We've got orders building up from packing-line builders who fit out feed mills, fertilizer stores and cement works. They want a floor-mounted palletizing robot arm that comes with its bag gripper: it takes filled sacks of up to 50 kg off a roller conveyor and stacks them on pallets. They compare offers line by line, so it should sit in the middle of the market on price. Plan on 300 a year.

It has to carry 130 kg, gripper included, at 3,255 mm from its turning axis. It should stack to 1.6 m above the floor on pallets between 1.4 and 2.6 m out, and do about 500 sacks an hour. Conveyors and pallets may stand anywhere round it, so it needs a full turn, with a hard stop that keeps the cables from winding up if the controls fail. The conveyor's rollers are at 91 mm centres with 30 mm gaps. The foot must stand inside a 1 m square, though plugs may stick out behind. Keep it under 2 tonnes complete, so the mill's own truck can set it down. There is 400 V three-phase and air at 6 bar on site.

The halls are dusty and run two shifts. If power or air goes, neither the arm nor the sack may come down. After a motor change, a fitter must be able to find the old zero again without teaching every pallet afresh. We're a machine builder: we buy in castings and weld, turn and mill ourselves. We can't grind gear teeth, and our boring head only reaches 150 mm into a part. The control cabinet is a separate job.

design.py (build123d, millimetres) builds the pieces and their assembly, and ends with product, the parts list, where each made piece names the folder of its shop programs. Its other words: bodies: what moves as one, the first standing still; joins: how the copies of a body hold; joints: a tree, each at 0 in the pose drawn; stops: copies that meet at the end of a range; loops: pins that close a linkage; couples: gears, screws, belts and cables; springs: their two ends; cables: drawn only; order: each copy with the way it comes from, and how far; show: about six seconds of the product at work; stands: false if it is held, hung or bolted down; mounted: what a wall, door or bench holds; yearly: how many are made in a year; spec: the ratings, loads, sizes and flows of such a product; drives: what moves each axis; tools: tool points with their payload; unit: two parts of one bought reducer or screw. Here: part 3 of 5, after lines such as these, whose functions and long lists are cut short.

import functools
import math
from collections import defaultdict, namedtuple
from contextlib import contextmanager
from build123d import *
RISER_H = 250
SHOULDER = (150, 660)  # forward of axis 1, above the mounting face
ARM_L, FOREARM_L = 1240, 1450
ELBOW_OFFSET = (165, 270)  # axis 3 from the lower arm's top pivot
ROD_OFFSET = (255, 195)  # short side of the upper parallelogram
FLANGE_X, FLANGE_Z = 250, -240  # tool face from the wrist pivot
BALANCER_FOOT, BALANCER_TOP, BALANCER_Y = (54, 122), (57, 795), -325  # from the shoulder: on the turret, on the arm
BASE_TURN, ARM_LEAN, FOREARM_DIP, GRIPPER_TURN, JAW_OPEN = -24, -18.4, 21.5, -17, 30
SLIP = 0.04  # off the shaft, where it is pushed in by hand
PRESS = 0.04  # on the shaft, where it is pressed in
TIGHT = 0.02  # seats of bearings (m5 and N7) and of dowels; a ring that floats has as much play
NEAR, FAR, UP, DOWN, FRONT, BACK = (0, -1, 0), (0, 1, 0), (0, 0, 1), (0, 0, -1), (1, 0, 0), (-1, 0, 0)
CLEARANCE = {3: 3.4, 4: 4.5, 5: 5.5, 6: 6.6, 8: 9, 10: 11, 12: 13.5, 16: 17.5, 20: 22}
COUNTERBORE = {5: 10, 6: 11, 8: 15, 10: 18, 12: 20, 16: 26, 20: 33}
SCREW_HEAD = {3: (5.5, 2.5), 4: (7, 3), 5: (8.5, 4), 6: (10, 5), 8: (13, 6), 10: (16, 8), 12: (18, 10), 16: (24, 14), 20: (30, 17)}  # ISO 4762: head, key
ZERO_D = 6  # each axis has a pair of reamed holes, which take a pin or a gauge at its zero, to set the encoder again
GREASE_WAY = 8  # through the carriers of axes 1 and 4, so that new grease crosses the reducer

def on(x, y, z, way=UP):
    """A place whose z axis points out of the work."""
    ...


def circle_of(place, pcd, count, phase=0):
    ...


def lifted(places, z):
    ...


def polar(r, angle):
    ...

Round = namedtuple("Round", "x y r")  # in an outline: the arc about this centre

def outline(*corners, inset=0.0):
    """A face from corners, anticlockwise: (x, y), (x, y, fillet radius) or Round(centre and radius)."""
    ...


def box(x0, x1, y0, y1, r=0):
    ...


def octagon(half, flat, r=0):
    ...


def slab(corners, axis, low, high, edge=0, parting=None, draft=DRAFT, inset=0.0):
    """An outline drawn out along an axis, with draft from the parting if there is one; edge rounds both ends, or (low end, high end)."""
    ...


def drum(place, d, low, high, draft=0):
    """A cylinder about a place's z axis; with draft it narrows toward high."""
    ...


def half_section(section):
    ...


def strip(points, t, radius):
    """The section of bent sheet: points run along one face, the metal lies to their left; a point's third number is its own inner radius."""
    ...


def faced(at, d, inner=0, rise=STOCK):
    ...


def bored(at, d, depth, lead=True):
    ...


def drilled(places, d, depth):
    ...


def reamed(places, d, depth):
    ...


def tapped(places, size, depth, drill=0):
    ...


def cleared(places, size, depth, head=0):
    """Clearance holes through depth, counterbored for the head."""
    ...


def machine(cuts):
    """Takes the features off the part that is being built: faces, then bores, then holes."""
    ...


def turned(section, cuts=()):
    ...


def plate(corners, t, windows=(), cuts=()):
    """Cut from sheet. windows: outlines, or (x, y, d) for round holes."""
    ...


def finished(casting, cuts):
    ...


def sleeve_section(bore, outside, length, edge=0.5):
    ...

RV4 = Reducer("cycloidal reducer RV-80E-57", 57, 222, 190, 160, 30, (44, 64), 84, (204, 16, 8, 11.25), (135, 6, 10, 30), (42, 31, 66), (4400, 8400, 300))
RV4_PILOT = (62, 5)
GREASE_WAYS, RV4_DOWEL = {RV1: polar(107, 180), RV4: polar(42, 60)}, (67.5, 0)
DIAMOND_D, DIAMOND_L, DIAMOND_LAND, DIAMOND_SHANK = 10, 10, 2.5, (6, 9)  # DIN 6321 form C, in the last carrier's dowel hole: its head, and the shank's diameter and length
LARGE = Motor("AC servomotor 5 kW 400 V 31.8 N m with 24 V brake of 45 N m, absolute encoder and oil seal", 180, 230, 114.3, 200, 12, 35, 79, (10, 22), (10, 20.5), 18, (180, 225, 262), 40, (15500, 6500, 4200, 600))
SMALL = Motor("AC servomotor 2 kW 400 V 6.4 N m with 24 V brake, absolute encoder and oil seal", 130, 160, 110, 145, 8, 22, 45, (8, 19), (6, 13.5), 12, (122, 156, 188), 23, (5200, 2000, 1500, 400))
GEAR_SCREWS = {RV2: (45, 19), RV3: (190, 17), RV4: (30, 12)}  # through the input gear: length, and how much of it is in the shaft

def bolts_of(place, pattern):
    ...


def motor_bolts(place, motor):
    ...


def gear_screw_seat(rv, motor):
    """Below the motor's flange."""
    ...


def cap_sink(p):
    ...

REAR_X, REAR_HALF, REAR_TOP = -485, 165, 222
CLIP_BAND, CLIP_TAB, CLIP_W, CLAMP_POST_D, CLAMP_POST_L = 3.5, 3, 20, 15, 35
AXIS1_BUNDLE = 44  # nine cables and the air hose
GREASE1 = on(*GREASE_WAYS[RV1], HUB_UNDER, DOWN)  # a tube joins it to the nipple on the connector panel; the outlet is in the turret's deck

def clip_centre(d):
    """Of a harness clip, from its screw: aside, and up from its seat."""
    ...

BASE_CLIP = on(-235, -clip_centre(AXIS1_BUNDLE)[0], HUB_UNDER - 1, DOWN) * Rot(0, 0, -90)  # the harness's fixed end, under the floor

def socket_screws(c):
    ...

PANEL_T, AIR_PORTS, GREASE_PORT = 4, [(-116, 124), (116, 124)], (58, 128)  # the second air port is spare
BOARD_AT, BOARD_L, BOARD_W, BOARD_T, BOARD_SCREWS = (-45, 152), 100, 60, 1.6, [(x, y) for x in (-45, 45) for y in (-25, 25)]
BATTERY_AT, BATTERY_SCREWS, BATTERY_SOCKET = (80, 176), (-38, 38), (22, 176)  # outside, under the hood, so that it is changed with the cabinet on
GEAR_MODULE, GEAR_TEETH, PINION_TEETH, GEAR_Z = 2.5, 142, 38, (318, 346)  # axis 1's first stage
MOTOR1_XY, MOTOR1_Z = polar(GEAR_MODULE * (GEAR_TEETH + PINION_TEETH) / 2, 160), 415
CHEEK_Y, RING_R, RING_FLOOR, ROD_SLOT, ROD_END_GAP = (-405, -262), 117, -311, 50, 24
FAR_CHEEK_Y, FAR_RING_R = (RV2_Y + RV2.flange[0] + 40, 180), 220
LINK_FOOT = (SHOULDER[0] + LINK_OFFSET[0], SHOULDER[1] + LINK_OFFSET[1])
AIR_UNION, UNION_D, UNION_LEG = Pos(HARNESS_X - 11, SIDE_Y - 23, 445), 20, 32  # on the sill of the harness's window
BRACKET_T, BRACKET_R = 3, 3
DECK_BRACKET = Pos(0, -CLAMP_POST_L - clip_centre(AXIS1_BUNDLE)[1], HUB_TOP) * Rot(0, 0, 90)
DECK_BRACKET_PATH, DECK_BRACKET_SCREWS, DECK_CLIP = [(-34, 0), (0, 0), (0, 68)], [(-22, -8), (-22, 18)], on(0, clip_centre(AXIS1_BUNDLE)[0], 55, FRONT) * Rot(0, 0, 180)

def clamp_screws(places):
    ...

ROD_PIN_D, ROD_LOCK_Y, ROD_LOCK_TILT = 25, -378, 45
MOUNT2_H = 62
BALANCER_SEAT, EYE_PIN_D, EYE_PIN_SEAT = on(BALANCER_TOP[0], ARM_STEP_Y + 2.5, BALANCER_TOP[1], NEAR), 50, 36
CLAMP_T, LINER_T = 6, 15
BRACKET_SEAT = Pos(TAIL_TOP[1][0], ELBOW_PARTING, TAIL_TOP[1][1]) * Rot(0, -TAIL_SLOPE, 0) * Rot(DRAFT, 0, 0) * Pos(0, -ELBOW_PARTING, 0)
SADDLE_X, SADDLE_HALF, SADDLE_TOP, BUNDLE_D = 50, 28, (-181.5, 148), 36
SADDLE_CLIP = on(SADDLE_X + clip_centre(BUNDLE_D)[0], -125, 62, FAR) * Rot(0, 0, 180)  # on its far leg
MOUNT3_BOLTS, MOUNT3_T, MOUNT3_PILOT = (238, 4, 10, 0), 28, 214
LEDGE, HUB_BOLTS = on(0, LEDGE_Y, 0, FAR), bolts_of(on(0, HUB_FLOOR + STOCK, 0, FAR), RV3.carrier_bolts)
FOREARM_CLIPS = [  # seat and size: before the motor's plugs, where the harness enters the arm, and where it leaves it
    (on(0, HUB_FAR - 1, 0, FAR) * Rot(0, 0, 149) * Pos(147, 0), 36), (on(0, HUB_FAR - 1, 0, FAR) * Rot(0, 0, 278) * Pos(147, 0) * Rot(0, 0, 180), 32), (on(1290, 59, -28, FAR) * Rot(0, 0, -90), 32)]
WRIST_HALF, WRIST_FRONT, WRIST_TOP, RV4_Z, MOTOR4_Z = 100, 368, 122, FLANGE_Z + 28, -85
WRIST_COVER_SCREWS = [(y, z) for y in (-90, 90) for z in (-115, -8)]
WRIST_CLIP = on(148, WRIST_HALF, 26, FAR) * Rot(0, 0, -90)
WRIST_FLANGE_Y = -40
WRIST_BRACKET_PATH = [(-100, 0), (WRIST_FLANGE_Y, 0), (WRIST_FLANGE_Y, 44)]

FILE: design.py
WRIST_PORT = on(WRIST_FLANGE_Y - BRACKET_T, 62, 26, BACK)
LOOP_D = 32
LOOP_CLIP = on(WRIST_FLANGE_Y, 150, 22, FRONT) * Rot(0, 0, 90)


def make_wrist_bracket():
    """Carries the gripper's air port and the start of its loop; its y runs upward."""
    with BuildPart() as bracket:
        add(slab(strip(WRIST_BRACKET_PATH, BRACKET_T, BRACKET_R), "y", -128, 165))
        add(slab(box(-101, WRIST_FLANGE_Y - 18, 12, 170), "z", -1, 4), mode=Mode.SUBTRACT)
        add([drum(Pos(y, z), 6.6, -1, 4) for y, z in WRIST_COVER_SCREWS[:2]] + [drum(WRIST_PORT, 12.5, -4, 1), drum(LOOP_CLIP, 6.6, -4, 1)], mode=Mode.SUBTRACT)
    return bracket.part


TOOL_BOLTS, TOOL_PILOT, TOOL_DOWEL = (92, 6, 10, 30), 55, (46, 0)  # the tool face: six M10 on 92, a recess of 55 H7 and a dowel of 10 H7
FLANGE_T = RV4_Z - FLANGE_Z
FLANGE_SECTION = [(TOOL_PILOT, 0, 1), (170, 0, 1), (170, FLANGE_T - 2, 1), (148, FLANGE_T - 2), (148, FLANGE_T), (RV4_PILOT[0] - SLIP, FLANGE_T), (RV4_PILOT[0] - SLIP, FLANGE_T + 4, 1), (30, FLANGE_T + 4), (30, 7), (TOOL_PILOT, 7)]
VENT4 = Rot(0, 0, 60) * on(85, 0, 17, FRONT)  # the outlet, from the way in the carrier
FLANGE_CUTS = (cleared(bolts_of(on(0, 0, 0, DOWN), RV4.carrier_bolts), 10, FLANGE_T, 12) + tapped(bolts_of(on(0, 0, 0, DOWN), TOOL_BOLTS), 10, 18) + reamed([on(*TOOL_DOWEL, 0, DOWN)], 10 - TIGHT, 14)
               + reamed([on(*RV4_DOWEL, FLANGE_T)], DIAMOND_SHANK[0] - TIGHT, DIAMOND_SHANK[1] + 2) + drilled([on(*GREASE_WAYS[RV4], FLANGE_T)], GREASE_WAY, 12) + tapped([VENT4], 8, 15, 43) + reamed([on(0, 85, 19, FAR)], ZERO_D, 8))


def make_tool_flange():
    return turned(FLANGE_SECTION, FLANGE_CUTS)


# ---------------------------------------------------------------- balancer; it hangs along -z from its upper pin
_top = (Rot(0, ARM_LEAN, 0) * Pos(BALANCER_TOP[0], 0, BALANCER_TOP[1])).position
BALANCER_L = math.dist((_top.X, _top.Z), BALANCER_FOOT)
BALANCER_LEAN = math.degrees(math.atan2(_top.X - BALANCER_FOOT[0], _top.Z - BALANCER_FOOT[1]))
EYE_W, EYE_R, HEAD_Z, HEAD_T, HEAD_HALF = 60, 50, -76, 20, 98
CAN_D, CAN_WALL, CAN_END, FLOOR_T, PISTON_D = 185, 8, -530, 20, 45  # cold-drawn precision tube
CAN_BORE, CAN_BORED = 171, 125  # bored and honed so deep for the plunger's guide ring
CORNER_SCREWS, EYE_SCREWS = [(x, y) for x in (-80, 80) for y in (-80, 80)], (-28, 28)
PLUNGER_Z, PLUNGER_T, PLUNGER_BOSS = -190, 20, 25  # the plunger's boss stands on the rod's end
# Together 160 N/mm, from 14 to 30 kN. With Wahl's factor they work from 395 to 775 and from 355 to 840 MPa at full reach, and to 550 up to 60 degrees of lean.
# They are wound opposite ways, and each is centred at both ends within 0.5, so that 4 of the 5 between them always stay. The outer is 38 from solid.
Spring = namedtuple("Spring", "wire outside coils free hand seat")  # coils: the active ones; seat: how far its ends stand in from floor and plunger
OUTER, INNER = Spring(22, 164, 9, 480, "right", 0), Spring(16, 110, 12, 430, "left", 10)
SPRINGS = {"Outer spring": OUTER, "Inner spring": INNER}
OUTER_PILOT, INNER_PILOT = (s.outside - 2 * s.wire - 1 for s in (OUTER, INNER))
SPRING_GUIDE_L, PLUNGER_BOSS_D = 170, 62
SPRING_STOCK = 0.2  # ground off each closed end
JACK_HOLES = (-66, 66)  # before and behind the eye: two M12x80 in place of their plugs hold the plunger while the balancer is pinned or taken off
SPRING_L = PLUNGER_Z + PLUNGER_BOSS - CAN_END - FLOOR_T
ROD_END_REACH, ROD_END_L, ROD_END_W, ROD_NUT_T = 58, 94, 20, 12  # ISO 12240-4, size 25: from the pin to the rod and to the shank's tip; the ball's width
ROD_L = round(BALANCER_L + PLUNGER_Z - ROD_END_REACH)
BUSHES = {"Eye bush": (EYE_PIN_D, 60, 60), "Guide bush": (PISTON_D, 55, 40)}  # bore, seat, length
WIPER, GUIDE_RING = (PISTON_D, 55, 7), (CAN_BORE - 3, 10.2)  # rod, seat, width; the ring's groove: diameter and width
GUIDE_L = BUSHES["Guide bush"][2] + WIPER[2]
HEAD_OUTLINE = octagon(HEAD_HALF, HEAD_HALF - 12, 4)
EYE_OUTLINE = [(-46, HEAD_Z), (46, HEAD_Z), (46, -54), (39, -46, 12), Round(0, 0, EYE_R), (-39, -46, 12), (-46, -54)]
EYE_CUTS = bored(Pos(0, 0, EYE_W), 60, EYE_W + 1) + tapped([on(x, HEAD_Z, EYE_W / 2, NEAR) for x in EYE_SCREWS], 12, 24)
HEAD_CUTS = cleared([Pos(x, y, HEAD_T) for x, y in CORNER_SCREWS], 12, HEAD_T) + cleared([Pos(x, 0, HEAD_T) for x in EYE_SCREWS], 12, HEAD_T) + tapped([Pos(x, 0, HEAD_T) for x in JACK_HOLES], 12, HEAD_T + 4)
CAN_FLANGE_CUTS = tapped([Pos(x, y, HEAD_T) for x, y in CORNER_SCREWS], 12, HEAD_T + 4)
CAN_L = HEAD_Z - 2 * HEAD_T - CAN_END - 10
CAN_SECTION = [(CAN_BORE + 1, 0), (CAN_D, 0), (CAN_D, CAN_L), (CAN_BORE, CAN_L, 1), (CAN_BORE, CAN_L - CAN_BORED), (CAN_D - 2 * CAN_WALL, CAN_L - CAN_BORED - 2), (CAN_D - 2 * CAN_WALL, 13), (CAN_BORE + 1, 11)]
FLOOR_SECTION = [(55, 0, 1), (CAN_D, 0, 3), (CAN_D, 10), (CAN_BORE + 0.8, 10), (CAN_BORE + 0.8, FLOOR_T, 1), (OUTER_PILOT, FLOOR_T), (OUTER_PILOT, FLOOR_T + INNER.seat, 1.5),
                 (INNER_PILOT, FLOOR_T + INNER.seat), (INNER_PILOT, GUIDE_L, 2), (55, GUIDE_L, 1)]
PLUNGER_D, PLUNGER_H, RING_Z = CAN_BORE - 1, PLUNGER_BOSS + PLUNGER_T, PLUNGER_BOSS + 3
PLUNGER_SECTION = [(22, 0), (PLUNGER_BOSS_D, 0, 2), (PLUNGER_BOSS_D, PLUNGER_BOSS), (PLUNGER_D, PLUNGER_BOSS, 0.5), (PLUNGER_D, PLUNGER_H, 1.5), (COUNTERBORE[20], PLUNGER_H, 1), (COUNTERBORE[20], PLUNGER_T), (22, PLUNGER_T)]
PLUNGER_VENTS = drilled(circle_of(Pos(0, 0, PLUNGER_H), 50, 4), 6, PLUNGER_H + 1)  # the air over the plunger passes between the rod and the spring guide
SPRING_GUIDE_SECTION = [(PLUNGER_BOSS_D - 0.1, -SPRING_GUIDE_L, 1), (INNER_PILOT - 1, -SPRING_GUIDE_L, 3), (INNER_PILOT - 1, -40), (INNER_PILOT, -36), (INNER_PILOT, -INNER.seat), (OUTER_PILOT, -INNER.seat, 1.5), (OUTER_PILOT, 0),
                        (PLUNGER_BOSS_D - 0.1, 0, 1)]
PISTON_SECTION = [(0, -ROD_L), (PISTON_D - 0.08, -ROD_L, 2), (PISTON_D - 0.08, 0, 1.5), (0, 0)]
PISTON_CUTS = tapped([Location()], 20, 36) + tapped([on(0, 0, -ROD_L, DOWN)], 24, 42)
# The pin's collar is drawn onto the arm with 200 kN, and stays shut up to 2800 N m; the balancer's pull gives 1190. The eye runs between two thrust washers.
THRUST_WASHER, EYE_PLAY, COLLAR_D = (50.2, 78, 2), 0.4, 84  # the washer's bore, outside and thickness
COLLAR_T = round(BALANCER_SEAT.position.Y - BALANCER_Y - EYE_W / 2 - THRUST_WASHER[2] - EYE_PLAY / 2, 1)
EYE_PIN_L = round(COLLAR_T + EYE_W + 2 * THRUST_WASHER[2] + EYE_PLAY - 0.2, 1)
EYE_PIN_SECTION = [(22, 1 - EYE_PIN_SEAT), (EYE_PIN_D - SLIP, 1 - EYE_PIN_SEAT, 1), (EYE_PIN_D - SLIP, 0, 0.6), (COLLAR_D, 0, 0.5), (COLLAR_D, COLLAR_T, 0.5), (EYE_PIN_D - SLIP, COLLAR_T, 0.6),
                   (EYE_PIN_D - SLIP, EYE_PIN_L, 1), (40, EYE_PIN_L, 0.5), (40, EYE_PIN_L - 24), (22, EYE_PIN_L - 24)]
RETAINER_SECTION = [(22, -24), (40 - SLIP, -24, 1), (40 - SLIP, 0.2), (80, 0.2), (80, 6, 1), (33, 6, 0.5), (33, -15), (22, -15)]
ROD_PIN_SECTION = [(0, -140), (ROD_PIN_D - TIGHT, -140, 1), (ROD_PIN_D - TIGHT, 0), (44, 0), (44, 4, 1), (0, 4)]
ROD_PIN_CUTS = tapped([Pos(0, 0, 4)], 8, 12) + drilled([on(ROD_PIN_D / 2, 0, CHEEK_Y[0] - ROD_LOCK_Y, FRONT)], CLEARANCE[8], 10)  # to draw it, and for the screw that locks it


def make_balancer_eye():
    return plate(EYE_OUTLINE, EYE_W, cuts=EYE_CUTS)


def make_balancer_head():
    return plate(HEAD_OUTLINE, HEAD_T, cuts=HEAD_CUTS)


def make_can_flange():
    return plate(HEAD_OUTLINE, HEAD_T, [(0, 0, CAN_BORE + 3)], CAN_FLANGE_CUTS)


def make_can():
    return turned(CAN_SECTION)


def make_can_floor():
    return turned(FLOOR_SECTION)


def make_plunger():
    with BuildPart() as plunger:
        revolve(half_section(PLUNGER_SECTION), Axis.Z)
        revolve(half_section([(GUIDE_RING[0], RING_Z), (CAN_D, RING_Z), (CAN_D, RING_Z + GUIDE_RING[1]), (GUIDE_RING[0], RING_Z + GUIDE_RING[1])]), Axis.Z, mode=Mode.SUBTRACT)
        machine(PLUNGER_VENTS)
    return plunger.part


def make_balancer_rod():
    return turned(PISTON_SECTION, PISTON_CUTS)


def make_spring_guide():
    """Centres both springs on the plunger and keeps the inner one straight; that one clamps its flange"""
    return turned(SPRING_GUIDE_SECTION)


def make_spring(s):
    low, high = SPRING_STOCK, SPRING_STOCK + SPRING_L - 2 * s.seat
    return turned([(s.outside - 2 * s.wire, low), (s.outside, low), (s.outside, high), (s.outside - 2 * s.wire, high)])


def make_thrust_washer():
    return turned(sleeve_section(*THRUST_WASHER))


def make_bush(name):
    """As fitted."""
    bore, seat, length = BUSHES[name]
    return turned(sleeve_section(bore + SLIP, seat + PRESS, length))


def make_eye_pin():
    return turned(EYE_PIN_SECTION)


def make_eye_retainer():
    return turned(RETAINER_SECTION)


def make_rod_foot_pin():
    return turned(ROD_PIN_SECTION, ROD_PIN_CUTS)


# ---------------------------------------------------------------- gripper, below the tool face
SPACER_H, SPACER_BOLTS = 72, (140, 6, 8, 0)
TOP_PLATE_T, PACKER_T, TOP_SCREWS_Y = 12, 20, (-100, 0, 100)
BEAM_W, BEAM_H, BEAM_X, BEAM_L, CROSS_Y = 45, 90, 112, 430, (-46.5, 110)
CROSS_L = 2 * BEAM_X - BEAM_W
BEAM_TOP = -SPACER_H - TOP_PLATE_T - PACKER_T
BEAM_Z = BEAM_TOP - BEAM_H / 2
SLOT_Z = (BEAM_Z + BEAM_W / 2, BEAM_Z - BEAM_W / 2)
SHAFT_Y, SHAFT_Z, SWING_ARM_X, SWING_ARM_T, BLOCK_T, BLOCK_SCREWS = -180, -243, 185, 25, 30, (-22, 22)
JAW_SHAFT_D, LEVER_BUSH = 25, (16, 18, 15)  # the bush is ISO 3547: bore, seat, length
RAIL, RAIL_L, RAIL_OUT, RAILS_DOWN = 25, 850, 32, (108, 182)  # in the jaw: outward and down from its shaft
FINGERS, FINGER_PITCH, FINGER_T, FINGER_R, FINGER_KNEE, FINGER_TIP, FINGER_BEND = 9, 91, 6, 8, 235, 152, 53
FINGER_X = [FINGER_PITCH * (k - 4.5) for k in range(10)]  # the rails take ten, and the last place is empty
LEVER, LEVER_TIP_T, POST_Y, JAW_STROKE, JAW_SWING = polar(85, 100), 15.6, 175, 60, 42
PRESS_Z, PRESS_STROKE, PRESS_SCREWS = -285, 100, [(x, y) for x in (-18, 18) for y in (-14, 14)]

SPACER_SECTION = [(36, -SPACER_H - 6, 1), (TOOL_PILOT - SLIP, -SPACER_H - 6, 1), (TOOL_PILOT - SLIP, -SPACER_H), (160, -SPACER_H, 1), (160, 12 - SPACER_H, 1), (120, 12 - SPACER_H), (120, 0, 1),
                  (TOOL_PILOT - SLIP, 0), (TOOL_PILOT - SLIP, 6, 1), (36, 6, 1)]  # with the tool face's pilot and dowel at both ends
SPACER_CUTS = (cleared(bolts_of(on(0, 0, -SPACER_H, DOWN), TOOL_BOLTS), 10, SPACER_H, 27) + cleared(bolts_of(Pos(0, 0, 12 - SPACER_H), SPACER_BOLTS), 8, 12)
               + reamed([Pos(*TOOL_DOWEL), on(*TOOL_DOWEL, -SPACER_H, DOWN)], 10 + TIGHT, 14))
TOP_PLATE_OUTLINE, TOP_PLATE_CLIP = box(-140, 140, -125, 125, 10), Pos(76, 112, TOP_PLATE_T) * Rot(0, 0, 90)
TOP_PLATE_SEAT = bored(Pos(0, 0, TOP_PLATE_T), TOOL_PILOT, TOP_PLATE_T + 0.5) + reamed([Pos(*TOOL_DOWEL, TOP_PLATE_T)], 10 - TIGHT, TOP_PLATE_T + 3)
TOP_PLATE_CUTS = (tapped(bolts_of(Pos(0, 0, TOP_PLATE_T), SPACER_BOLTS), 8, TOP_PLATE_T + 3) + tapped([TOP_PLATE_CLIP], 6, TOP_PLATE_T + 2)
                  + cleared([Pos(x, y, TOP_PLATE_T) for x in (-BEAM_X, BEAM_X) for y in TOP_SCREWS_Y], 8, TOP_PLATE_T))


def make_spacer():
    return turned(SPACER_SECTION, SPACER_CUTS)


def top_plate_blank():
    return plate(TOP_PLATE_OUTLINE, TOP_PLATE_T, [(0, 0, TOOL_PILOT - 3)], TOP_PLATE_CUTS)


def make_top_plate():
    return finished(top_plate_blank(), TOP_PLATE_SEAT)


PACKER_CUTS = cleared([Pos(0, y, PACKER_T) for y in TOP_SCREWS_Y], 8, PACKER_T)


def make_packer():
    return plate(box(-BEAM_W / 2, BEAM_W / 2, -120, 120, 3), PACKER_T, cuts=PACKER_CUTS)


BEAM_SLOT = [(5, 0), (5, 4.5), (10, 4.5), (10, 8), (5, 13.5)]  # half width and depth: slot 10 of the 45 series
RAIL_SLOT, STRIP_SLOT = [(3, 0), (3, 2), (4.5, 2), (4.5, 3.8), (2.8, 5.5)], [(3, 0), (3, 2), (5.3, 2), (5.3, 7.1), (2.9, 7.1), (2.9, 8.6)]


def slotted(w, h, slots):
    """An extrusion's outline; slots: for each side from +x round, (place along it, half section)."""
    points = []
    for k, side in enumerate(slots):
        out, along = (h / 2, w / 2) if k % 2 else (w / 2, h / 2)
        run = [(out, 1 - along), *((out - depth, at + way * half) for at, section in side for way in (-1, 1) for half, depth in section[::-way]), (out, along - 1)]
        c, s = round(math.cos(k * math.pi / 2)), round(math.sin(k * math.pi / 2))
        points += [(x * c - y * s, x * s + y * c) for x, y in run]
    return points


def port(y, r):
    return [(round(x, 2), round(y + v, 2)) for x, v in (polar(r, 22.5 + 45 * k) for k in range(8))]


TWO_SLOTS = [(-BEAM_W / 2, BEAM_SLOT), (BEAM_W / 2, BEAM_SLOT)]
BEAM_OUTLINE = slotted(BEAM_W, BEAM_H, [TWO_SLOTS, [(0, BEAM_SLOT)]] * 2)
BEAM_VOIDS = [port(-BEAM_W / 2, 5), port(BEAM_W / 2, 5), [(19.5, -9), (19.5, 9), (12, 9), (6, 14), (-6, 14), (-12, 9), (-19.5, 9), (-19.5, -9), (-12, -9), (-6, -14), (6, -14), (12, -9)]]
RAIL_OUTLINE = slotted(RAIL, RAIL, [[(0, STRIP_SLOT)], *[[(0, RAIL_SLOT)]] * 3])
RAIL_VOIDS = [port(0, 2.5)]
# A plate on each beam end stops the bearing blocks and the cylinder posts, should they slip in their slots. The block next to the lever can press on it with 5.6 kN: 170 MPa.
BEAM_STOP_T, BEAM_STOP_HALF, BEAM_STOP_DOWN, BEAM_STOP_SCREWS = 12, 31, 22, (-BEAM_W / 2, BEAM_W / 2)
BEAM_CUTS = tapped([on(0, y, end * BEAM_L / 2, (0, 0, end)) for end in (1, -1) for y in BEAM_STOP_SCREWS], 12, 22)
RAIL_CUTS = drilled([on(-RAIL / 2 + 5.5, 0, x, BACK) for x in (-SWING_ARM_X, SWING_ARM_X)], 5.5, 14)
STRIP_W, STRIP_T, STRIP_L = 10, 5, RAIL_L - 4
STRIP_CUTS = tapped([on(STRIP_T / 2, 0, x, FRONT) for x in (*FINGER_X, -SWING_ARM_X, SWING_ARM_X)], 5, STRIP_T + 2)


def profile(points, voids, length, cuts=()):
    with BuildPart() as bar:
        extrude(Face(outline(*points).outer_wire(), [outline(*v).outer_wire() for v in voids]), length / 2, both=True)
        machine(cuts)
    return bar.part


def make_beam():
    return profile(BEAM_OUTLINE, BEAM_VOIDS, BEAM_L, BEAM_CUTS)


def make_beam_stop():
    """Reaches below the beam, behind the bearing block, and aside, behind the cylinder post's foot."""
    return plate(box(-BEAM_STOP_HALF, BEAM_STOP_HALF, -BEAM_H / 2 - BEAM_STOP_DOWN, BEAM_H / 2, 3), BEAM_STOP_T, [(0, y, CLEARANCE[12]) for y in BEAM_STOP_SCREWS])


def make_cross_beam():
    return profile(BEAM_OUTLINE, BEAM_VOIDS, CROSS_L)


def make_finger_rail():
    return profile(RAIL_OUTLINE, RAIL_VOIDS, RAIL_L, RAIL_CUTS)


def make_nut_strip():
    """Lies in the rail's inner slot"""
    return profile(box(-STRIP_T / 2, STRIP_T / 2, -STRIP_W / 2, STRIP_W / 2), [], STRIP_L, STRIP_CUTS)


FINGER_PATH = [(RAILS_DOWN[0] - 12, 0), (FINGER_KNEE, 0), (FINGER_KNEE + polar(FINGER_TIP, FINGER_BEND)[0], polar(FINGER_TIP, FINGER_BEND)[1])]
FINGER_CUTS = cleared([Pos(v, 0, FINGER_T) for v in RAILS_DOWN], 5, FINGER_T)


def make_finger():
    """Its x runs down the jaw; it is narrow where it passes between the conveyor's rollers."""
    with BuildPart() as finger:
        add(slab(strip(FINGER_PATH, FINGER_T, FINGER_R), "y", -15, 15))
        add(slab([(90, -15), (198, -15), (224, -8), (400, -8), (400, 8), (224, 8), (198, 15), (90, 15)], "z", -1, 200), mode=Mode.INTERSECT)
        machine(FINGER_CUTS)
    return finger.part


_out, _end = -RAIL_OUT - RAIL, -RAILS_DOWN[1] - 16
SWING_LEG = [(_out - 20, -62, 50), (_out - 20, _end, 3), (_out, _end, 3), (_out, -78, 30)]
SWING_ARM_CUTS = (reamed([Pos(0, 0, SWING_ARM_T)], JAW_SHAFT_D, SWING_ARM_T + 4) + cleared([on(_out - 20, -v, SWING_ARM_T / 2, BACK) for v in RAILS_DOWN], 5, 20)
                  + reamed([on(24, 0, SWING_ARM_T / 2, FRONT)], 8 - TIGHT, 49))
LEVER_ARM_CUTS = SWING_ARM_CUTS + reamed([Pos(*LEVER, SWING_ARM_T)], LEVER_BUSH[1], SWING_ARM_T + 4)
LEVER_TIP_CUTS = [c for way in (UP, DOWN) for c in faced(on(*LEVER, SWING_ARM_T / 2, way) * Pos(0, 0, LEVER_TIP_T / 2), 72, rise=(SWING_ARM_T - LEVER_TIP_T) / 2)]  # for an ISO 8140 clevis M16


def make_swing_arm():
    return plate([Round(0, 0, 24), *SWING_LEG], SWING_ARM_T, cuts=SWING_ARM_CUTS)


def lever_arm_blank():
    return plate([Round(0, 0, 24), Round(*LEVER, 17), (-31, 0, 30), *SWING_LEG], SWING_ARM_T, cuts=LEVER_ARM_CUTS)


def make_lever_arm():
    return finished(lever_arm_blank(), LEVER_TIP_CUTS)


_tip = SWING_ARM_X + SWING_ARM_T / 2 + 2.5
JAW_SHAFT_SECTION = [(0, -_tip), (JAW_SHAFT_D - 0.05, -_tip, 1), (JAW_SHAFT_D - 0.05, _tip, 1), (0, _tip)]
JAW_SHAFT_CUTS = reamed([on(JAW_SHAFT_D / 2, 0, x, FRONT) for x in (-SWING_ARM_X, SWING_ARM_X)], 8, JAW_SHAFT_D + 4)
CIRCLIP_D, CIRCLIP_T, CIRCLIP_LUG, GROOVE_D, GROOVE_W, CIRCLIP_PLAY = 30, 1.2, 4.4, 23.9, 1.3, 0.3  # DIN 471, size 25
CIRCLIP_X = [BEAM_X + side * ((BLOCK_T + GROOVE_W) / 2 + CIRCLIP_PLAY) for side in (-1, 1)]  # on both sides of the block away from the lever
JAW_GROOVES = [(GROOVE_D, x - GROOVE_W / 2, x + GROOVE_W / 2) for x in CIRCLIP_X]
BLOCK_UP, BLOCK_DOWN = BEAM_TOP - BEAM_H - SHAFT_Z, -29
BLOCK_OUTLINE = box(-32, 32, BLOCK_DOWN, BLOCK_UP, 2)
BLOCK_BORE = 30
JAW_BUSH_SECTION = sleeve_section(JAW_SHAFT_D, BLOCK_BORE + PRESS, BLOCK_T)
BLOCK_CUTS = bored(Pos(0, 0, BLOCK_T), BLOCK_BORE, BLOCK_T + 1) + cleared([on(x, BLOCK_DOWN, BLOCK_T / 2, NEAR) for x in BLOCK_SCREWS], 8, BLOCK_UP - BLOCK_DOWN, 10)
CYLINDER_EYE_W, POST_FOOT_T, POST_SCREW = 21, 7, 28  # ISO 15552 MP6, bore 63; the second screw keeps the post from sliding along the slot
POST_L = SWING_ARM_X - BEAM_X - BEAM_W / 2 - CYLINDER_EYE_W / 2 - 0.2
POST_END = POST_L + CYLINDER_EYE_W + 0.4

POST_SECTION = [(9, 0), (72, 0, 0.5), (72, POST_FOOT_T, 0.5), (32, POST_FOOT_T), (32, POST_L, 2), (16 - 0.06, POST_L), (16 - 0.06, POST_END, 0.5), (9, POST_END)]
POST_CUTS = cleared([Pos(POST_SCREW, 0, POST_FOOT_T)], 8, POST_FOOT_T)


def make_jaw_shaft():
    """It has no step or groove at the lever's end, where the cylinder bends it."""
    with BuildPart() as shaft:
        revolve(half_section(JAW_SHAFT_SECTION), Axis.Z)
        for d, low, high in JAW_GROOVES:
            revolve(half_section([(d, low), (CIRCLIP_D, low), (CIRCLIP_D, high), (d, high)]), Axis.Z, mode=Mode.SUBTRACT)
        machine(JAW_SHAFT_CUTS)
    return shaft.part


def make_circlip():
    """As fitted."""
    lugs = [Pos(*polar((GROOVE_D + CIRCLIP_LUG) / 2, side * 15)) for side in (-1, 1)]
    with BuildPart() as ring:
        add([drum(Location(), CIRCLIP_D, 0, CIRCLIP_T), slab(box(0, GROOVE_D / 2 + CIRCLIP_LUG, -6, 6, 1), "z", 0, CIRCLIP_T)])
        add([drum(Location(), GROOVE_D, -1, 2), slab(box(0, CIRCLIP_D, -1.5, 1.5), "z", -1, 2), *(drum(lug, 2, -1, 2) for lug in lugs)], mode=Mode.SUBTRACT)
    return ring.part


def make_lever_bush():
    """As fitted; the clevis's pin runs dry in it"""
    bore, seat, length = LEVER_BUSH
    return turned(sleeve_section(bore, seat + PRESS, length, 0.3))


def make_jaw_bush():
    """ISO 2795, as fitted; it carries its own oil"""
    return turned(JAW_BUSH_SECTION)


def make_bearing_block():
    return plate(BLOCK_OUTLINE, BLOCK_T, cuts=BLOCK_CUTS)


def make_cylinder_post():
    return turned(POST_SECTION, POST_CUTS)


def make_press_plate():
    return plate(box(-250, 250, -120, 120, 15), 10, [(x, y, 9) for x, y in PRESS_SCREWS])


JAW = Pos(0, SHAFT_Y, SHAFT_Z) * Rot(-JAW_OPEN, 0, 0)
CYLINDER_FOOT = Vector(-SWING_ARM_X, POST_Y, SLOT_Z[1])
LEVER_PIN = (JAW * Pos(-SWING_ARM_X, *LEVER)).position
CYLINDER_L = (LEVER_PIN - CYLINDER_FOOT).length


# ---------------------------------------------------------------- bought parts
WASHERS = {6: (6.4, 12, 1.6), 8: (8.4, 24, 2), 16: (17, 30, 3)}  # bore, outside, thickness: ISO 7089; M8 is the large ISO 7093
COUPLING_L = 32
CYLINDER_PORTS, CYLINDER_SWITCHES = [on(0, -56, z, NEAR) for z in (50, 195)], on(0, -35, 120, NEAR)  # the first port closes the jaw
PILOT_ENDS = [on(8, -47, 72, UP), on(8, -47, 173, DOWN)]  # of the tube by which air to open also opens the non-return valve


def make_cylinder_barrel():
    """ISO 15552, bore 63, with the rear eye MP6. With the jaw shut, a sprung bolt in the front cap drops behind the piston's collar; air to open lifts it"""
    with BuildPart() as barrel:
        add([slab(box(-37.5, 37.5, -37.5, 37.5, 7), "z", z, z + 36) for z in (32, 177)] + [slab(octagon(35, 24, 3), "z", 68, 177), drum(Location(), 45, 213, 241)])
        add(slab([Round(0, 0, 20), (20, 33), (-20, 33)], "x", -CYLINDER_EYE_W / 2, CYLINDER_EYE_W / 2))
        add([drum(port, 20, -20, 0) for port in CYLINDER_PORTS])  # throttles
        add([drum(port, 26, -19, -5) for port in CYLINDER_PORTS] + [drum(end, 7, -22.5, 0) for end in PILOT_ENDS])  # the non-return valve, and the tee for its pilot tube
        add(slab(box(-20, 20, 179, 211, 3), "x", 37, 54))  # the end lock
        add([drum(Location(), 63, 78, 103.5 + JAW_STROKE), drum(Location(), 20.1, 100, 245), drum(on(0, 0, 0, FRONT), 16, -12, 12)], mode=Mode.SUBTRACT)
    return barrel.part


def make_cylinder_rod():
    """With its lock nut and an ISO 8140 clevis M16."""
    with BuildPart() as rod:
        add([drum(Location(), 62.9, 78.5, 103), drum(Location(), 20, 103, 250), drum(Location(), 16, 250, CYLINDER_L - 60), hexagon(24, CYLINDER_L - 72, CYLINDER_L - 64), drum(Location(), 26, CYLINDER_L - 64, CYLINDER_L - 40)])
        add(slab([(-16, CYLINDER_L - 42), (16, CYLINDER_L - 42), (16, CYLINDER_L + 19, 10), (-16, CYLINDER_L + 19, 10)], "x", -16, 16))
        add([slab(box(-8, 8, CYLINDER_L - 32, CYLINDER_L + 20), "y", -20, 20), drum(on(0, 0, CYLINDER_L, FRONT), 16, -25, 25)], mode=Mode.SUBTRACT)
    return rod.part


GUIDE_SCREWS = [on(x, 24, z, FAR) for x in (-18, 18) for z in SLOT_Z]
GUIDE_RODS = ((-36, 16), (0, 14), (36, 16))


PRESS_PORTS = [on(x, 24, z, FAR) for x, z in ((-14, -222), (14, -250))]


def make_press_cylinder():
    with BuildPart() as body:
        add(slab(box(-48, 48, -24, 24, 2), "z", PRESS_Z + 12, -112))
        add([drum(Pos(x, 0), d + 0.1, PRESS_Z, -118) for x, d in GUIDE_RODS] + [drum(Location(), 22, -258, -118)], mode=Mode.SUBTRACT)
        machine(cleared(GUIDE_SCREWS, 8, 48) + drilled([on(x, -24, z, NEAR) for x in (-18, 18) for z in (-212, -255)], 8, 10))
    return body.part


def make_press_ram():
    with BuildPart() as ram:
        add(slab(box(-46, 46, -22, 22, 2), "z", PRESS_Z, PRESS_Z + 12))
        add([drum(Pos(x, 0), d, PRESS_Z + 12, -140) for x, d in GUIDE_RODS] + [drum(Location(), 21.9, -258 + PRESS_STROKE, -140)])
        machine(tapped([on(x, y, PRESS_Z, DOWN) for x, y in PRESS_SCREWS], 8, 13))
    return ram.part


VALVE_SCREWS = [Pos(x, 0, 12) for x in (-24, 24)]


def make_valve():
    with BuildPart() as valve:
        add([slab(box(-38, 38, -12, 66, 2), "z", 0, 12), *(slab(box(x, x + 26, 14, 64, 2), "z", 12, 46) for x in (-28, 2))])
        machine(cleared(VALVE_SCREWS, 8, 12))
    return valve.part


CORNER_SCREWS_AT = [[on(26, 7, z, FAR) for z in (-BEAM_W / 2, BEAM_W / 2)], [on(7, 26, z, FRONT) for z in (-BEAM_W / 2, BEAM_W / 2)]]


def make_corner_bracket():
    with BuildPart() as bracket:
        extrude(outline((0, 0), (42, 0), (42, 7), (7, 7, 3), (7, 42), (0, 42)), 42, both=True)
        extrude(outline((0, 0), (42, 0), (42, 7), (7, 42), (0, 42)), 2.5, both=True)
        machine(cleared(CORNER_SCREWS_AT[0] + CORNER_SCREWS_AT[1], 8, 7))
    return bracket.part


def make_slot_nut():
    """z = 0 is the profile's face; x runs along the slot."""
    half = [(4.8, -1.5), (4.8, -4.5), (9.7, -4.5), (9.7, -7.8), (5.8, -12)]
    with BuildPart() as nut:
        add(slab([(-y, z) for y, z in half] + half[::-1], "x", -10, 10))
        add(drum(Location(), 8, -13, 0), mode=Mode.SUBTRACT)
    return nut.part


def hexagon(across, low, high):
    return slab([polar(across / math.sqrt(3), 60 * k) for k in range(6)], "z", low, high)


@functools.cache
def make_screw(size, length):
    head, key = SCREW_HEAD[size]
    with BuildPart() as screw:
        revolve(half_section([(0, -length), (size, -length, 0.6), (size, 0), (head, 0), (head, size, size / 10), (0, size)]), Axis.Z)
        add(hexagon(key, size * 0.45, size + 1), mode=Mode.SUBTRACT)
    return screw.part


def make_button_screw(size, length):
    head, high, key = {5: (9.5, 2.75, 3), 8: (14, 4.4, 5)}[size]
    with BuildPart() as screw:
        revolve(half_section([(0, -length), (size, -length, 0.6), (size, 0), (head, 0), (head, high * 0.15), (head * 0.9, high * 0.4), (head * 0.45, high), (0, high)]), Axis.Z)
        add(hexagon(key, high * 0.3, high + 1), mode=Mode.SUBTRACT)
    return screw.part


def make_set_screw(length):
    with BuildPart() as screw:
        revolve(half_section([(0, -length), (8, -length, 0.6), (8, 0), (0, 0)]), Axis.Z)
        add(hexagon(4, -3.9, 1), mode=Mode.SUBTRACT)
    return screw.part


def make_shoulder_screw():
    with BuildPart() as screw:
        revolve(half_section([(0, -53), (12, -53, 0.8), (12, -35), (15.96, -35, 0.5), (15.96, 0), (24, 0), (24, 11, 1), (0, 11)]), Axis.Z)
        add(hexagon(8, 5, 12), mode=Mode.SUBTRACT)
    return screw.part


def make_lock_nut(size):
    across, body, collar, height = {6: (10, 5.2, 9, 7), 12: (18, 10.8, 16.5, 14.4)}[size]
    with BuildPart() as nut:
        add([hexagon(across, 0, body), drum(Location(), collar, body, height)])
        add(drum(Location(), size, -1, height + 1), mode=Mode.SUBTRACT)
    return nut.part


def make_thin_nut():
    with BuildPart() as nut:
        add(hexagon(36, 0, ROD_NUT_T))
        add(drum(Location(), 24, -1, ROD_NUT_T + 1), mode=Mode.SUBTRACT)
    return nut.part


def make_rod_end():
    """Its shank runs along z, and its pin along y."""
    with BuildPart() as head:
        add(slab([Round(0, 0, 32), (12, 42), (-12, 42)], "y", -8.5, 8.5))
        add(drum(Location(), 24, 36, ROD_END_L))
        Sphere(17.8, mode=Mode.SUBTRACT)
    return head.part


def make_rod_end_ball():
    with BuildPart() as ball:
        Sphere(17.75)
        add(drum(on(0, 0, 0, FAR), 40, -ROD_END_W / 2, ROD_END_W / 2), mode=Mode.INTERSECT)
        add(drum(on(0, 0, 0, FAR), ROD_PIN_D, -20, 20), mode=Mode.SUBTRACT)
    return ball.part


def make_guide_ring():
    """A strip, slit so that it opens over the plunger's rim."""
    with BuildPart() as ring:
        revolve(half_section(sleeve_section(GUIDE_RING[0], CAN_BORE - 2 * SLIP, GUIDE_RING[1] - 0.2, 0.3)), Axis.Z, 359)
    return ring.part


def make_wiper():
    rod, seat, width = WIPER
    return turned([(rod + 1, 0), (seat, 0), (seat, width), (seat - 3, width), (seat - 3, 2), (rod + 3, 2), (rod + 3, width - 2), (rod - 0.6, width), (rod - 0.6, width - 1.5), (rod + 1, width - 3)])


def make_harness_clip(d):
    """Its screw stands on the z axis, and the harness runs along y."""
    aside, up = clip_centre(d)
    with BuildPart() as clip:
        add([drum(on(aside, 0, up, FAR), 2 * up, -CLIP_W / 2, CLIP_W / 2), slab(box(-8, aside + 1, -CLIP_W / 2 + 2, CLIP_W / 2 - 2, 3), "z", 0, CLIP_TAB)])
        add([drum(on(aside, 0, up, FAR), d, -CLIP_W, CLIP_W), drum(Location(), 6.4, -1, CLIP_TAB + 1)], mode=Mode.SUBTRACT)
    return clip.part


def make_cable_tie(loop):
    """loop: the outline of what it is drawn round."""
    with BuildPart() as tie:
        add(slab(loop, "z", -2.4, 2.4, inset=-1.3))
        add(slab(loop, "z", -3, 3), mode=Mode.SUBTRACT)
    return tie.part


def make_washer(size):
    bore, d, t = WASHERS[size]
    return turned([(bore, 0), (d, 0), (d, t), (bore, t)])


def make_dowel(d, length):
    return turned([(0, 0), (d, 0, d / 10), (d, length, d / 10), (0, length)])


def make_diamond_pin():
    """Its two lands face along y. They clock the tool flange, and leave the distance from its pilot free"""
    (shank, shank_l), head, half = DIAMOND_SHANK, DIAMOND_D - TIGHT / 2, DIAMOND_LAND / 2
    land = math.sqrt(head**2 / 4 - half**2)
    flank = [(half, land), (shank / 2 + 0.5, 0), (half, -land)]
    with BuildPart() as pin:
        revolve(half_section([(0, -shank_l), (shank, -shank_l, 0.6), (shank, 0), (head, 0), (head, DIAMOND_L, 1), (0, DIAMOND_L)]), Axis.Z)
        relief = slab([*flank, (half, -head), (head, -head), (head, head), (half, head)], "z", 0, DIAMOND_L + 1)
        add([relief, Rot(0, 0, 180) * relief], mode=Mode.SUBTRACT)
    return pin.part


def make_o_ring(rv):
    with BuildPart() as ring:
        Torus((rv.body_d - 2) / 2, 1.5)
    return ring.part


def make_eyebolt():
    with BuildPart() as eye:
        revolve(half_section([(0, -30), (20, -30, 1.5), (20, 0), (40, 0), (40, 6), (24, 16), (0, 16)]), Axis.Z)
        with Locations((0, 0, 38)):
            Torus(28, 8, rotation=(0, 90, 0))
    return eye.part


def make_grease_nipple():
    with BuildPart() as nipple:
        add([drum(Location(), 8, -7, 0), hexagon(10, 0, 4), drum(Location(), 5, 4, 8), drum(Location(), 6.5, 8, 11)])
    return nipple.part


def make_air_elbow():
    with BuildPart() as elbow:
        add([drum(Location(), 12, -14, 0), hexagon(17, 0, 8), drum(Location(), 16, 8, 34), drum(on(0, 0, 25, FAR), 17, 0, 26)])
        add([drum(Location(), 7, -15, 28), drum(on(0, 0, 25, FAR), 7, 0, 27)], mode=Mode.SUBTRACT)
    return elbow.part


def make_air_union():
    """It hangs in its two hoses, under the turret's clamp."""
    legs = [Location(), on(0, 0, 0, FAR)]
    with BuildPart() as union:
        add([drum(leg, UNION_D, -UNION_D / 2 * (k == 0), UNION_LEG - 3) for k, leg in enumerate(legs)] + [drum(leg, 16, 0, UNION_LEG) for leg in legs])
        add([drum(leg, 9, -4.5 * (k == 0), UNION_LEG + 1) for k, leg in enumerate(legs)], mode=Mode.SUBTRACT)
    return union.part


def make_air_coupling():
    """Is the elbow's nut, and takes the hose behind the sheet."""
    with BuildPart() as coupling:
        add([hexagon(19, 0, 14), drum(Location(), 19, 14, COUPLING_L)])
        add([drum(Location(), 12, -1, 13), drum(Location(), 7, 0, COUPLING_L + 1)], mode=Mode.SUBTRACT)
    return coupling.part


def make_grease_union():
    """Goes through the panel into the coupling, and takes the nipple."""
    with BuildPart() as union:
        add([drum(Location(), 12, -14, 0), hexagon(17, 0, 12)])
        add([drum(Location(), 8, 2, 13), drum(Location(), 6, -15, 3)], mode=Mode.SUBTRACT)
    return union.part


def make_battery_socket():
    with BuildPart() as socket:
        add([drum(Location(), 8, -9, 0), hexagon(11, 0, 3), drum(Location(), 9, 3, 12)])
    return socket.part


def make_socket(c):
    half = c.screws / 2
    with BuildPart() as socket:
        add([slab(box(-half - 5, half + 5, -22, 22, 4), "z", 0, 4), slab(box(7.5 - half, half - 7.5, -20, 20, 5), "z", 4, 26), slab(box(12.5 - half, half - 12.5, -15, 15, 2), "z", -16, 0)])
        machine(cleared([Pos(y, z, 4) for y, z in socket_screws(c)], 4, 4))
    return socket.part


def make_plug(c):
    half = c.screws / 2
    with BuildPart() as plug:
        add([slab(box(7.5 - half, half - 7.5, -21, 21, 6), "z", 26, 84, (0, 5)), hexagon(36, 84, 94), drum(Location(), 34, 94, 114)])
    return plug.part


def make_standoff():
    with BuildPart() as standoff:
        add([hexagon(5.5, 0, 10), drum(Location(), 3, -4, 0)])
        add(drum(Location(), 3, 3, 11), mode=Mode.SUBTRACT)
    return standoff.part


def make_battery():
    with BuildPart() as battery:
        add([slab(box(-44, 44, -8, 8, 3), "z", 0, 3), slab(box(-30, 30, -18, 18, 3), "z", 0, 20, (0, 2))])
        machine(cleared([Pos(x, 0, 3) for x in BATTERY_SCREWS], 4, 3))
    return battery.part


# ---------------------------------------------------------------- where each body stands
TURRET = Pos(0, 0, RISER_H)
BASE = TURRET * Rot(0, 0, BASE_TURN)
AXIS2 = TURRET * Pos(SHOULDER[0], 0, SHOULDER[1])
ARM = AXIS2 * Rot(0, ARM_LEAN, 0)
LINK = TURRET * Pos(LINK_FOOT[0], 0, LINK_FOOT[1]) * Rot(0, ARM_LEAN, 0)
ELBOW = Pos((ARM * Pos(0, 0, ARM_L)).position) * Pos(ELBOW_OFFSET[0], 0, ELBOW_OFFSET[1])
FOREARM = ELBOW * Rot(0, FOREARM_DIP, 0)
ROD = ELBOW * Pos(ROD_OFFSET[0], 0, ROD_OFFSET[1]) * Rot(0, FOREARM_DIP, 0)
WRIST = Pos((FOREARM * Pos(FOREARM_L, 0, 0)).position)
AXIS4 = WRIST * Pos(FLANGE_X, 0, 0)
GRIPPER = AXIS4 * Pos(0, 0, FLANGE_Z) * Rot(0, 0, GRIPPER_TURN)
BALANCER = Pos((ARM * Pos(BALANCER_TOP[0], BALANCER_Y, BALANCER_TOP[1])).position) * Rot(0, BALANCER_LEAN, 0)
PANEL = BASE * on(REAR_X - PANEL_T, 0, 0, FRONT)
BOARD = PANEL * Pos(*BOARD_AT, PANEL_T + 10)
CYLINDER = Location(Plane(CYLINDER_FOOT, BACK, LEVER_PIN - CYLINDER_FOOT))
POST = on(-BEAM_X - BEAM_W / 2, POST_Y, SLOT_Z[1], BACK)
SIDES = {"near": GRIPPER, "far": GRIPPER * Rot(0, 0, 180)}
VALVE = GRIPPER * on(0, CROSS_Y[1] + BEAM_W / 2, SLOT_Z[0], FAR)
WRIST_FACE = WRIST * on(WRIST_FRONT, 0, 0, FRONT)
WRIST_PORT_AT = WRIST_FACE * Pos(0, 0, 2) * WRIST_PORT * Rot(0, 0, -50)
PANEL_PORTS = [PANEL * on(y, z, 0, DOWN) * Rot(0, 0, math.copysign(60, -y)) for y, z in AIR_PORTS]
SADDLE = ELBOW * BRACKET_SEAT
CLIPS = {  # body, the seat, the bundle's size, and whether it stands on a post
    "base": ("base", BASE * BASE_CLIP, AXIS1_BUNDLE, True),
    "deck": ("turret", TURRET * DECK_BRACKET * DECK_CLIP, AXIS1_BUNDLE, True),
    "saddle": ("elbow", SADDLE * SADDLE_CLIP, BUNDLE_D, False),
    **{name: ("forearm", FOREARM * seat, d, True) for name, (seat, d) in zip(("motor 3", "forearm in", "forearm out"), FOREARM_CLIPS)},
    "wrist": ("wrist", WRIST * WRIST_CLIP, LOOP_D, True),
    "loop start": ("wrist", WRIST_FACE * Pos(0, 0, 2) * LOOP_CLIP, LOOP_D, True),
    "loop end": ("gripper", GRIPPER * Pos(0, 0, BEAM_TOP + PACKER_T) * TOP_PLATE_CLIP, LOOP_D, False),
}
GREASE1_AT, GREASE1_PORT = BASE * GREASE1 * Rot(0, 0, 90), PANEL * on(*GREASE_PORT, 0, DOWN)
PINION_TURN = 340 - 180 / PINION_TEETH
MOTORS = {1: TURRET * Pos(*MOTOR1_XY, MOTOR1_Z) * Rot(0, 0, 180), 2: AXIS2 * on(0, FAR_CHEEK_Y[1] + MOUNT2_H, 0, FAR) * Rot(0, 0, 90), 3: FOREARM * LEDGE * Pos(0, 0, MOUNT3_T) * Rot(0, 0, 90), 4: AXIS4 * Pos(0, 0, MOTOR4_Z)}
ENCODERS = {**MOTORS, 1: MOTORS[1] * Rot(0, 0, 180)}  # the first is turned away from the link's ear
MOTOR_SIZES = {1: ("turret", LARGE), 2: ("turret", LARGE), 3: ("forearm", LARGE), 4: ("wrist", SMALL)}

# ---------------------------------------------------------------- the order of assembly, which also places every copy
PLACES, BODIES, JOINS, ORDER = defaultdict(list), defaultdict(list), [], [[]]


def spot(frame, *xyz):
    return [round(v, 3) for v in (frame * Pos(*xyz or (0, 0, 0))).position]


def heading(frame, way=UP):
    return [round(v, 6) for v in ((frame * Pos(*way)).position - frame.position).normalized()]


def copy(piece, body, place):
    PLACES[piece].append(place)
    BODIES[body].append(name := f"{piece}-{len(PLACES[piece])}")
    return name


def step(names, way=None, travel=0, path=None):
    ORDER[-1].append({"put": names, **({"path": path} if path else {"from": list(way), "travel": travel} if way else {})})
    return names


def put(piece, body, places, way=None, travel=0, joined=None):
    names = step([copy(piece, body, p) for p in (places if isinstance(places, list) else [places])], way, travel)
    JOINS.extend([name, *joined] for name in names if joined)
    return names[0]


def screw(size, length, body, places, kind="Screw", side=None, clear=2):
    """side: the move that brings them over their holes, where something stands further along their axes."""
    names, way = [copy(f"{kind} M{size}x{length}", body, p) for p in places], heading(places[0])
    step(names, way, length + clear, side and [[round(v * (length + clear), 3) for v in way], [round(v, 3) for v in side]])


def air_port(body, place, sheet):
    put("Air elbow", body, place, heading(place), 20)
    put("Air coupling", body, place * on(0, 0, -sheet, DOWN), heading(place, DOWN), 15)


def grease_plug(body, place):
    screw(8, 12, body, [place])


@contextmanager
def aside(name):
    ORDER.append([])
    yield [f"@{name}"]
    steps = ORDER.pop()
    ORDER[0].append({"group": name, "steps": steps})


def bearing(name, place, outer_body, inner_body, housing, way, travel):
    outer, inner = step([copy(f"{name} outer ring", outer_body, place), copy(f"{name} inner ring", inner_body, place)], way, travel)
    JOINS.extend([[outer, housing, "press"]] if housing else [])
    return inner


def fit_eye(name, p, frame, xz, body, fork_body, housing):
    """Two bearings and two lip seals; gives the inner rings."""
    rings = []
    for face, way, out in ((p.eye[0], FAR, NEAR), (p.eye[1], NEAR, FAR)):
        mouth = frame * on(xz[0], face, xz[1], way)
        rings.append(bearing(f"{name} bearing", mouth * Pos(0, 0, p.seal_w + 1), body, fork_body, housing, out, p.seal_w + p.bearing.width + 5))
        put(f"{name} seal", body, mouth * Pos(0, 0, 0.5), out, p.seal_w + 5, (housing, "press"))
        if not p.shim_d and way is FAR:
            put(f"{name} spacer", fork_body, mouth * Pos(0, 0, p.seal_w + 1 + p.bearing.width), FAR, p.seal_w + p.bearing.width + 12)
    return rings


def fit_pin(pin, sleeve, p, frame, xz, body, rings, cap_screw):
    seat, far = frame * on(xz[0], p.seat, xz[1], NEAR), frame * on(xz[0], p.eye[1] - p.seal_w - 1, xz[1], FAR)
    name = put(pin, body, seat, NEAR, p.eye[1] - p.seat + 30)
    JOINS.append([rings[0], name, "press"])
    screw(p.screws[2], cap_screw, body, bolts_of(seat * Pos(0, 0, p.cap_t - cap_sink(p)), p.screws))
    if p.shim_d:
        put(sleeve.replace("sleeve", "shim"), body, far * Pos(0, 0, -1), FAR, p.sleeve_l + 40)
    put(sleeve, body, far, FAR, p.sleeve_l + 40)
    screw(*p.draw_screw, body, [far * Pos(0, 0, p.sleeve_l - p.draw_screw[0] - 1)])


def reducer(axis, rv, case_place, carrier_place, case_body, carrier_body, way=None, travel=0, more=()):
    step([copy(f"Reducer {axis} case", case_body, case_place), copy(f"Reducer {axis} carrier", carrier_body, carrier_place), copy(f"Reducer {axis} seal", case_body, case_place), *more], way, travel)
    ORDER[-1].append({"put": [copy(f"O-ring {axis}", case_body, case_place * Pos(0, 0, rv.height - 12))], "from": heading(case_place), "travel": 20})


def case_screws(rv, place):
    return [p * Rot(180, 0, 0) for p in bolts_of(place * Pos(0, 0, rv.flange[0]), rv.case_bolts)]


def motor(size, axis, body, way=None, travel=0, turn=0):
    place = MOTORS[axis]
    step([copy(f"{size} motor {part}", body, place) for part in ("stator", "brake")] + [copy(f"{size} motor encoder", body, ENCODERS[axis]), copy(f"{size} motor rotor", f"rotor {axis}", place * Rot(0, 0, turn))], way, travel)


def fit_input_gear(axis, rv, m, place):
    shaft = MOTORS[axis] * on(0, 0, -gear_screw_seat(rv, m), DOWN)
    put(f"Reducer {axis} input gear", f"rotor {axis}", place, heading(shaft), m.shaft_l + 5)
    screw(m.end_thread[0], GEAR_SCREWS[rv][0], f"rotor {axis}", [shaft])


def motor_screws(m, axis, body, length):
    screw(m.bolt, length, body, motor_bolts(MOTORS[axis] * Pos(0, 0, m.flange_t), m))


def harness_clamps(body, places):
    feet = clamp_screws(places)
    put("Clamp post", body, feet, NEAR, 20)
    put("Clamp bar", body, lifted(places, CLAMP_POST_L), NEAR, 20)
    screw(6, 50, body, lifted(feet, CLAMP_POST_L + CLAMP_T))


def harness_clip(name, sheet=0):
    """sheet: its thickness, where the screw takes a nut behind it."""
    body, seat, d, on_post = CLIPS[name]
    if on_post:
        put("Clamp post", body, seat, heading(seat), 20)
    place = seat * Pos(0, 0, CLAMP_POST_L * on_post)
    put(f"Harness clip {d}", body, place, heading(seat), 20)
    screw(6, 50 if on_post else 16 if sheet else 12, body, [place * Pos(0, 0, CLIP_TAB)])
    if sheet:
        put("Lock nut M6", body, seat * on(0, 0, -sheet, DOWN), heading(seat, DOWN), 12)


def slot_nuts(places, along, travel):
    """places: on the profile's face, x along the slot. They slide in from the end that along points to."""
    for place in sorted(places, key=lambda p: p.position.dot(Vector(heading(GRIPPER, along)))):
        put("Slot nut", "gripper", place, heading(GRIPPER, along), travel)
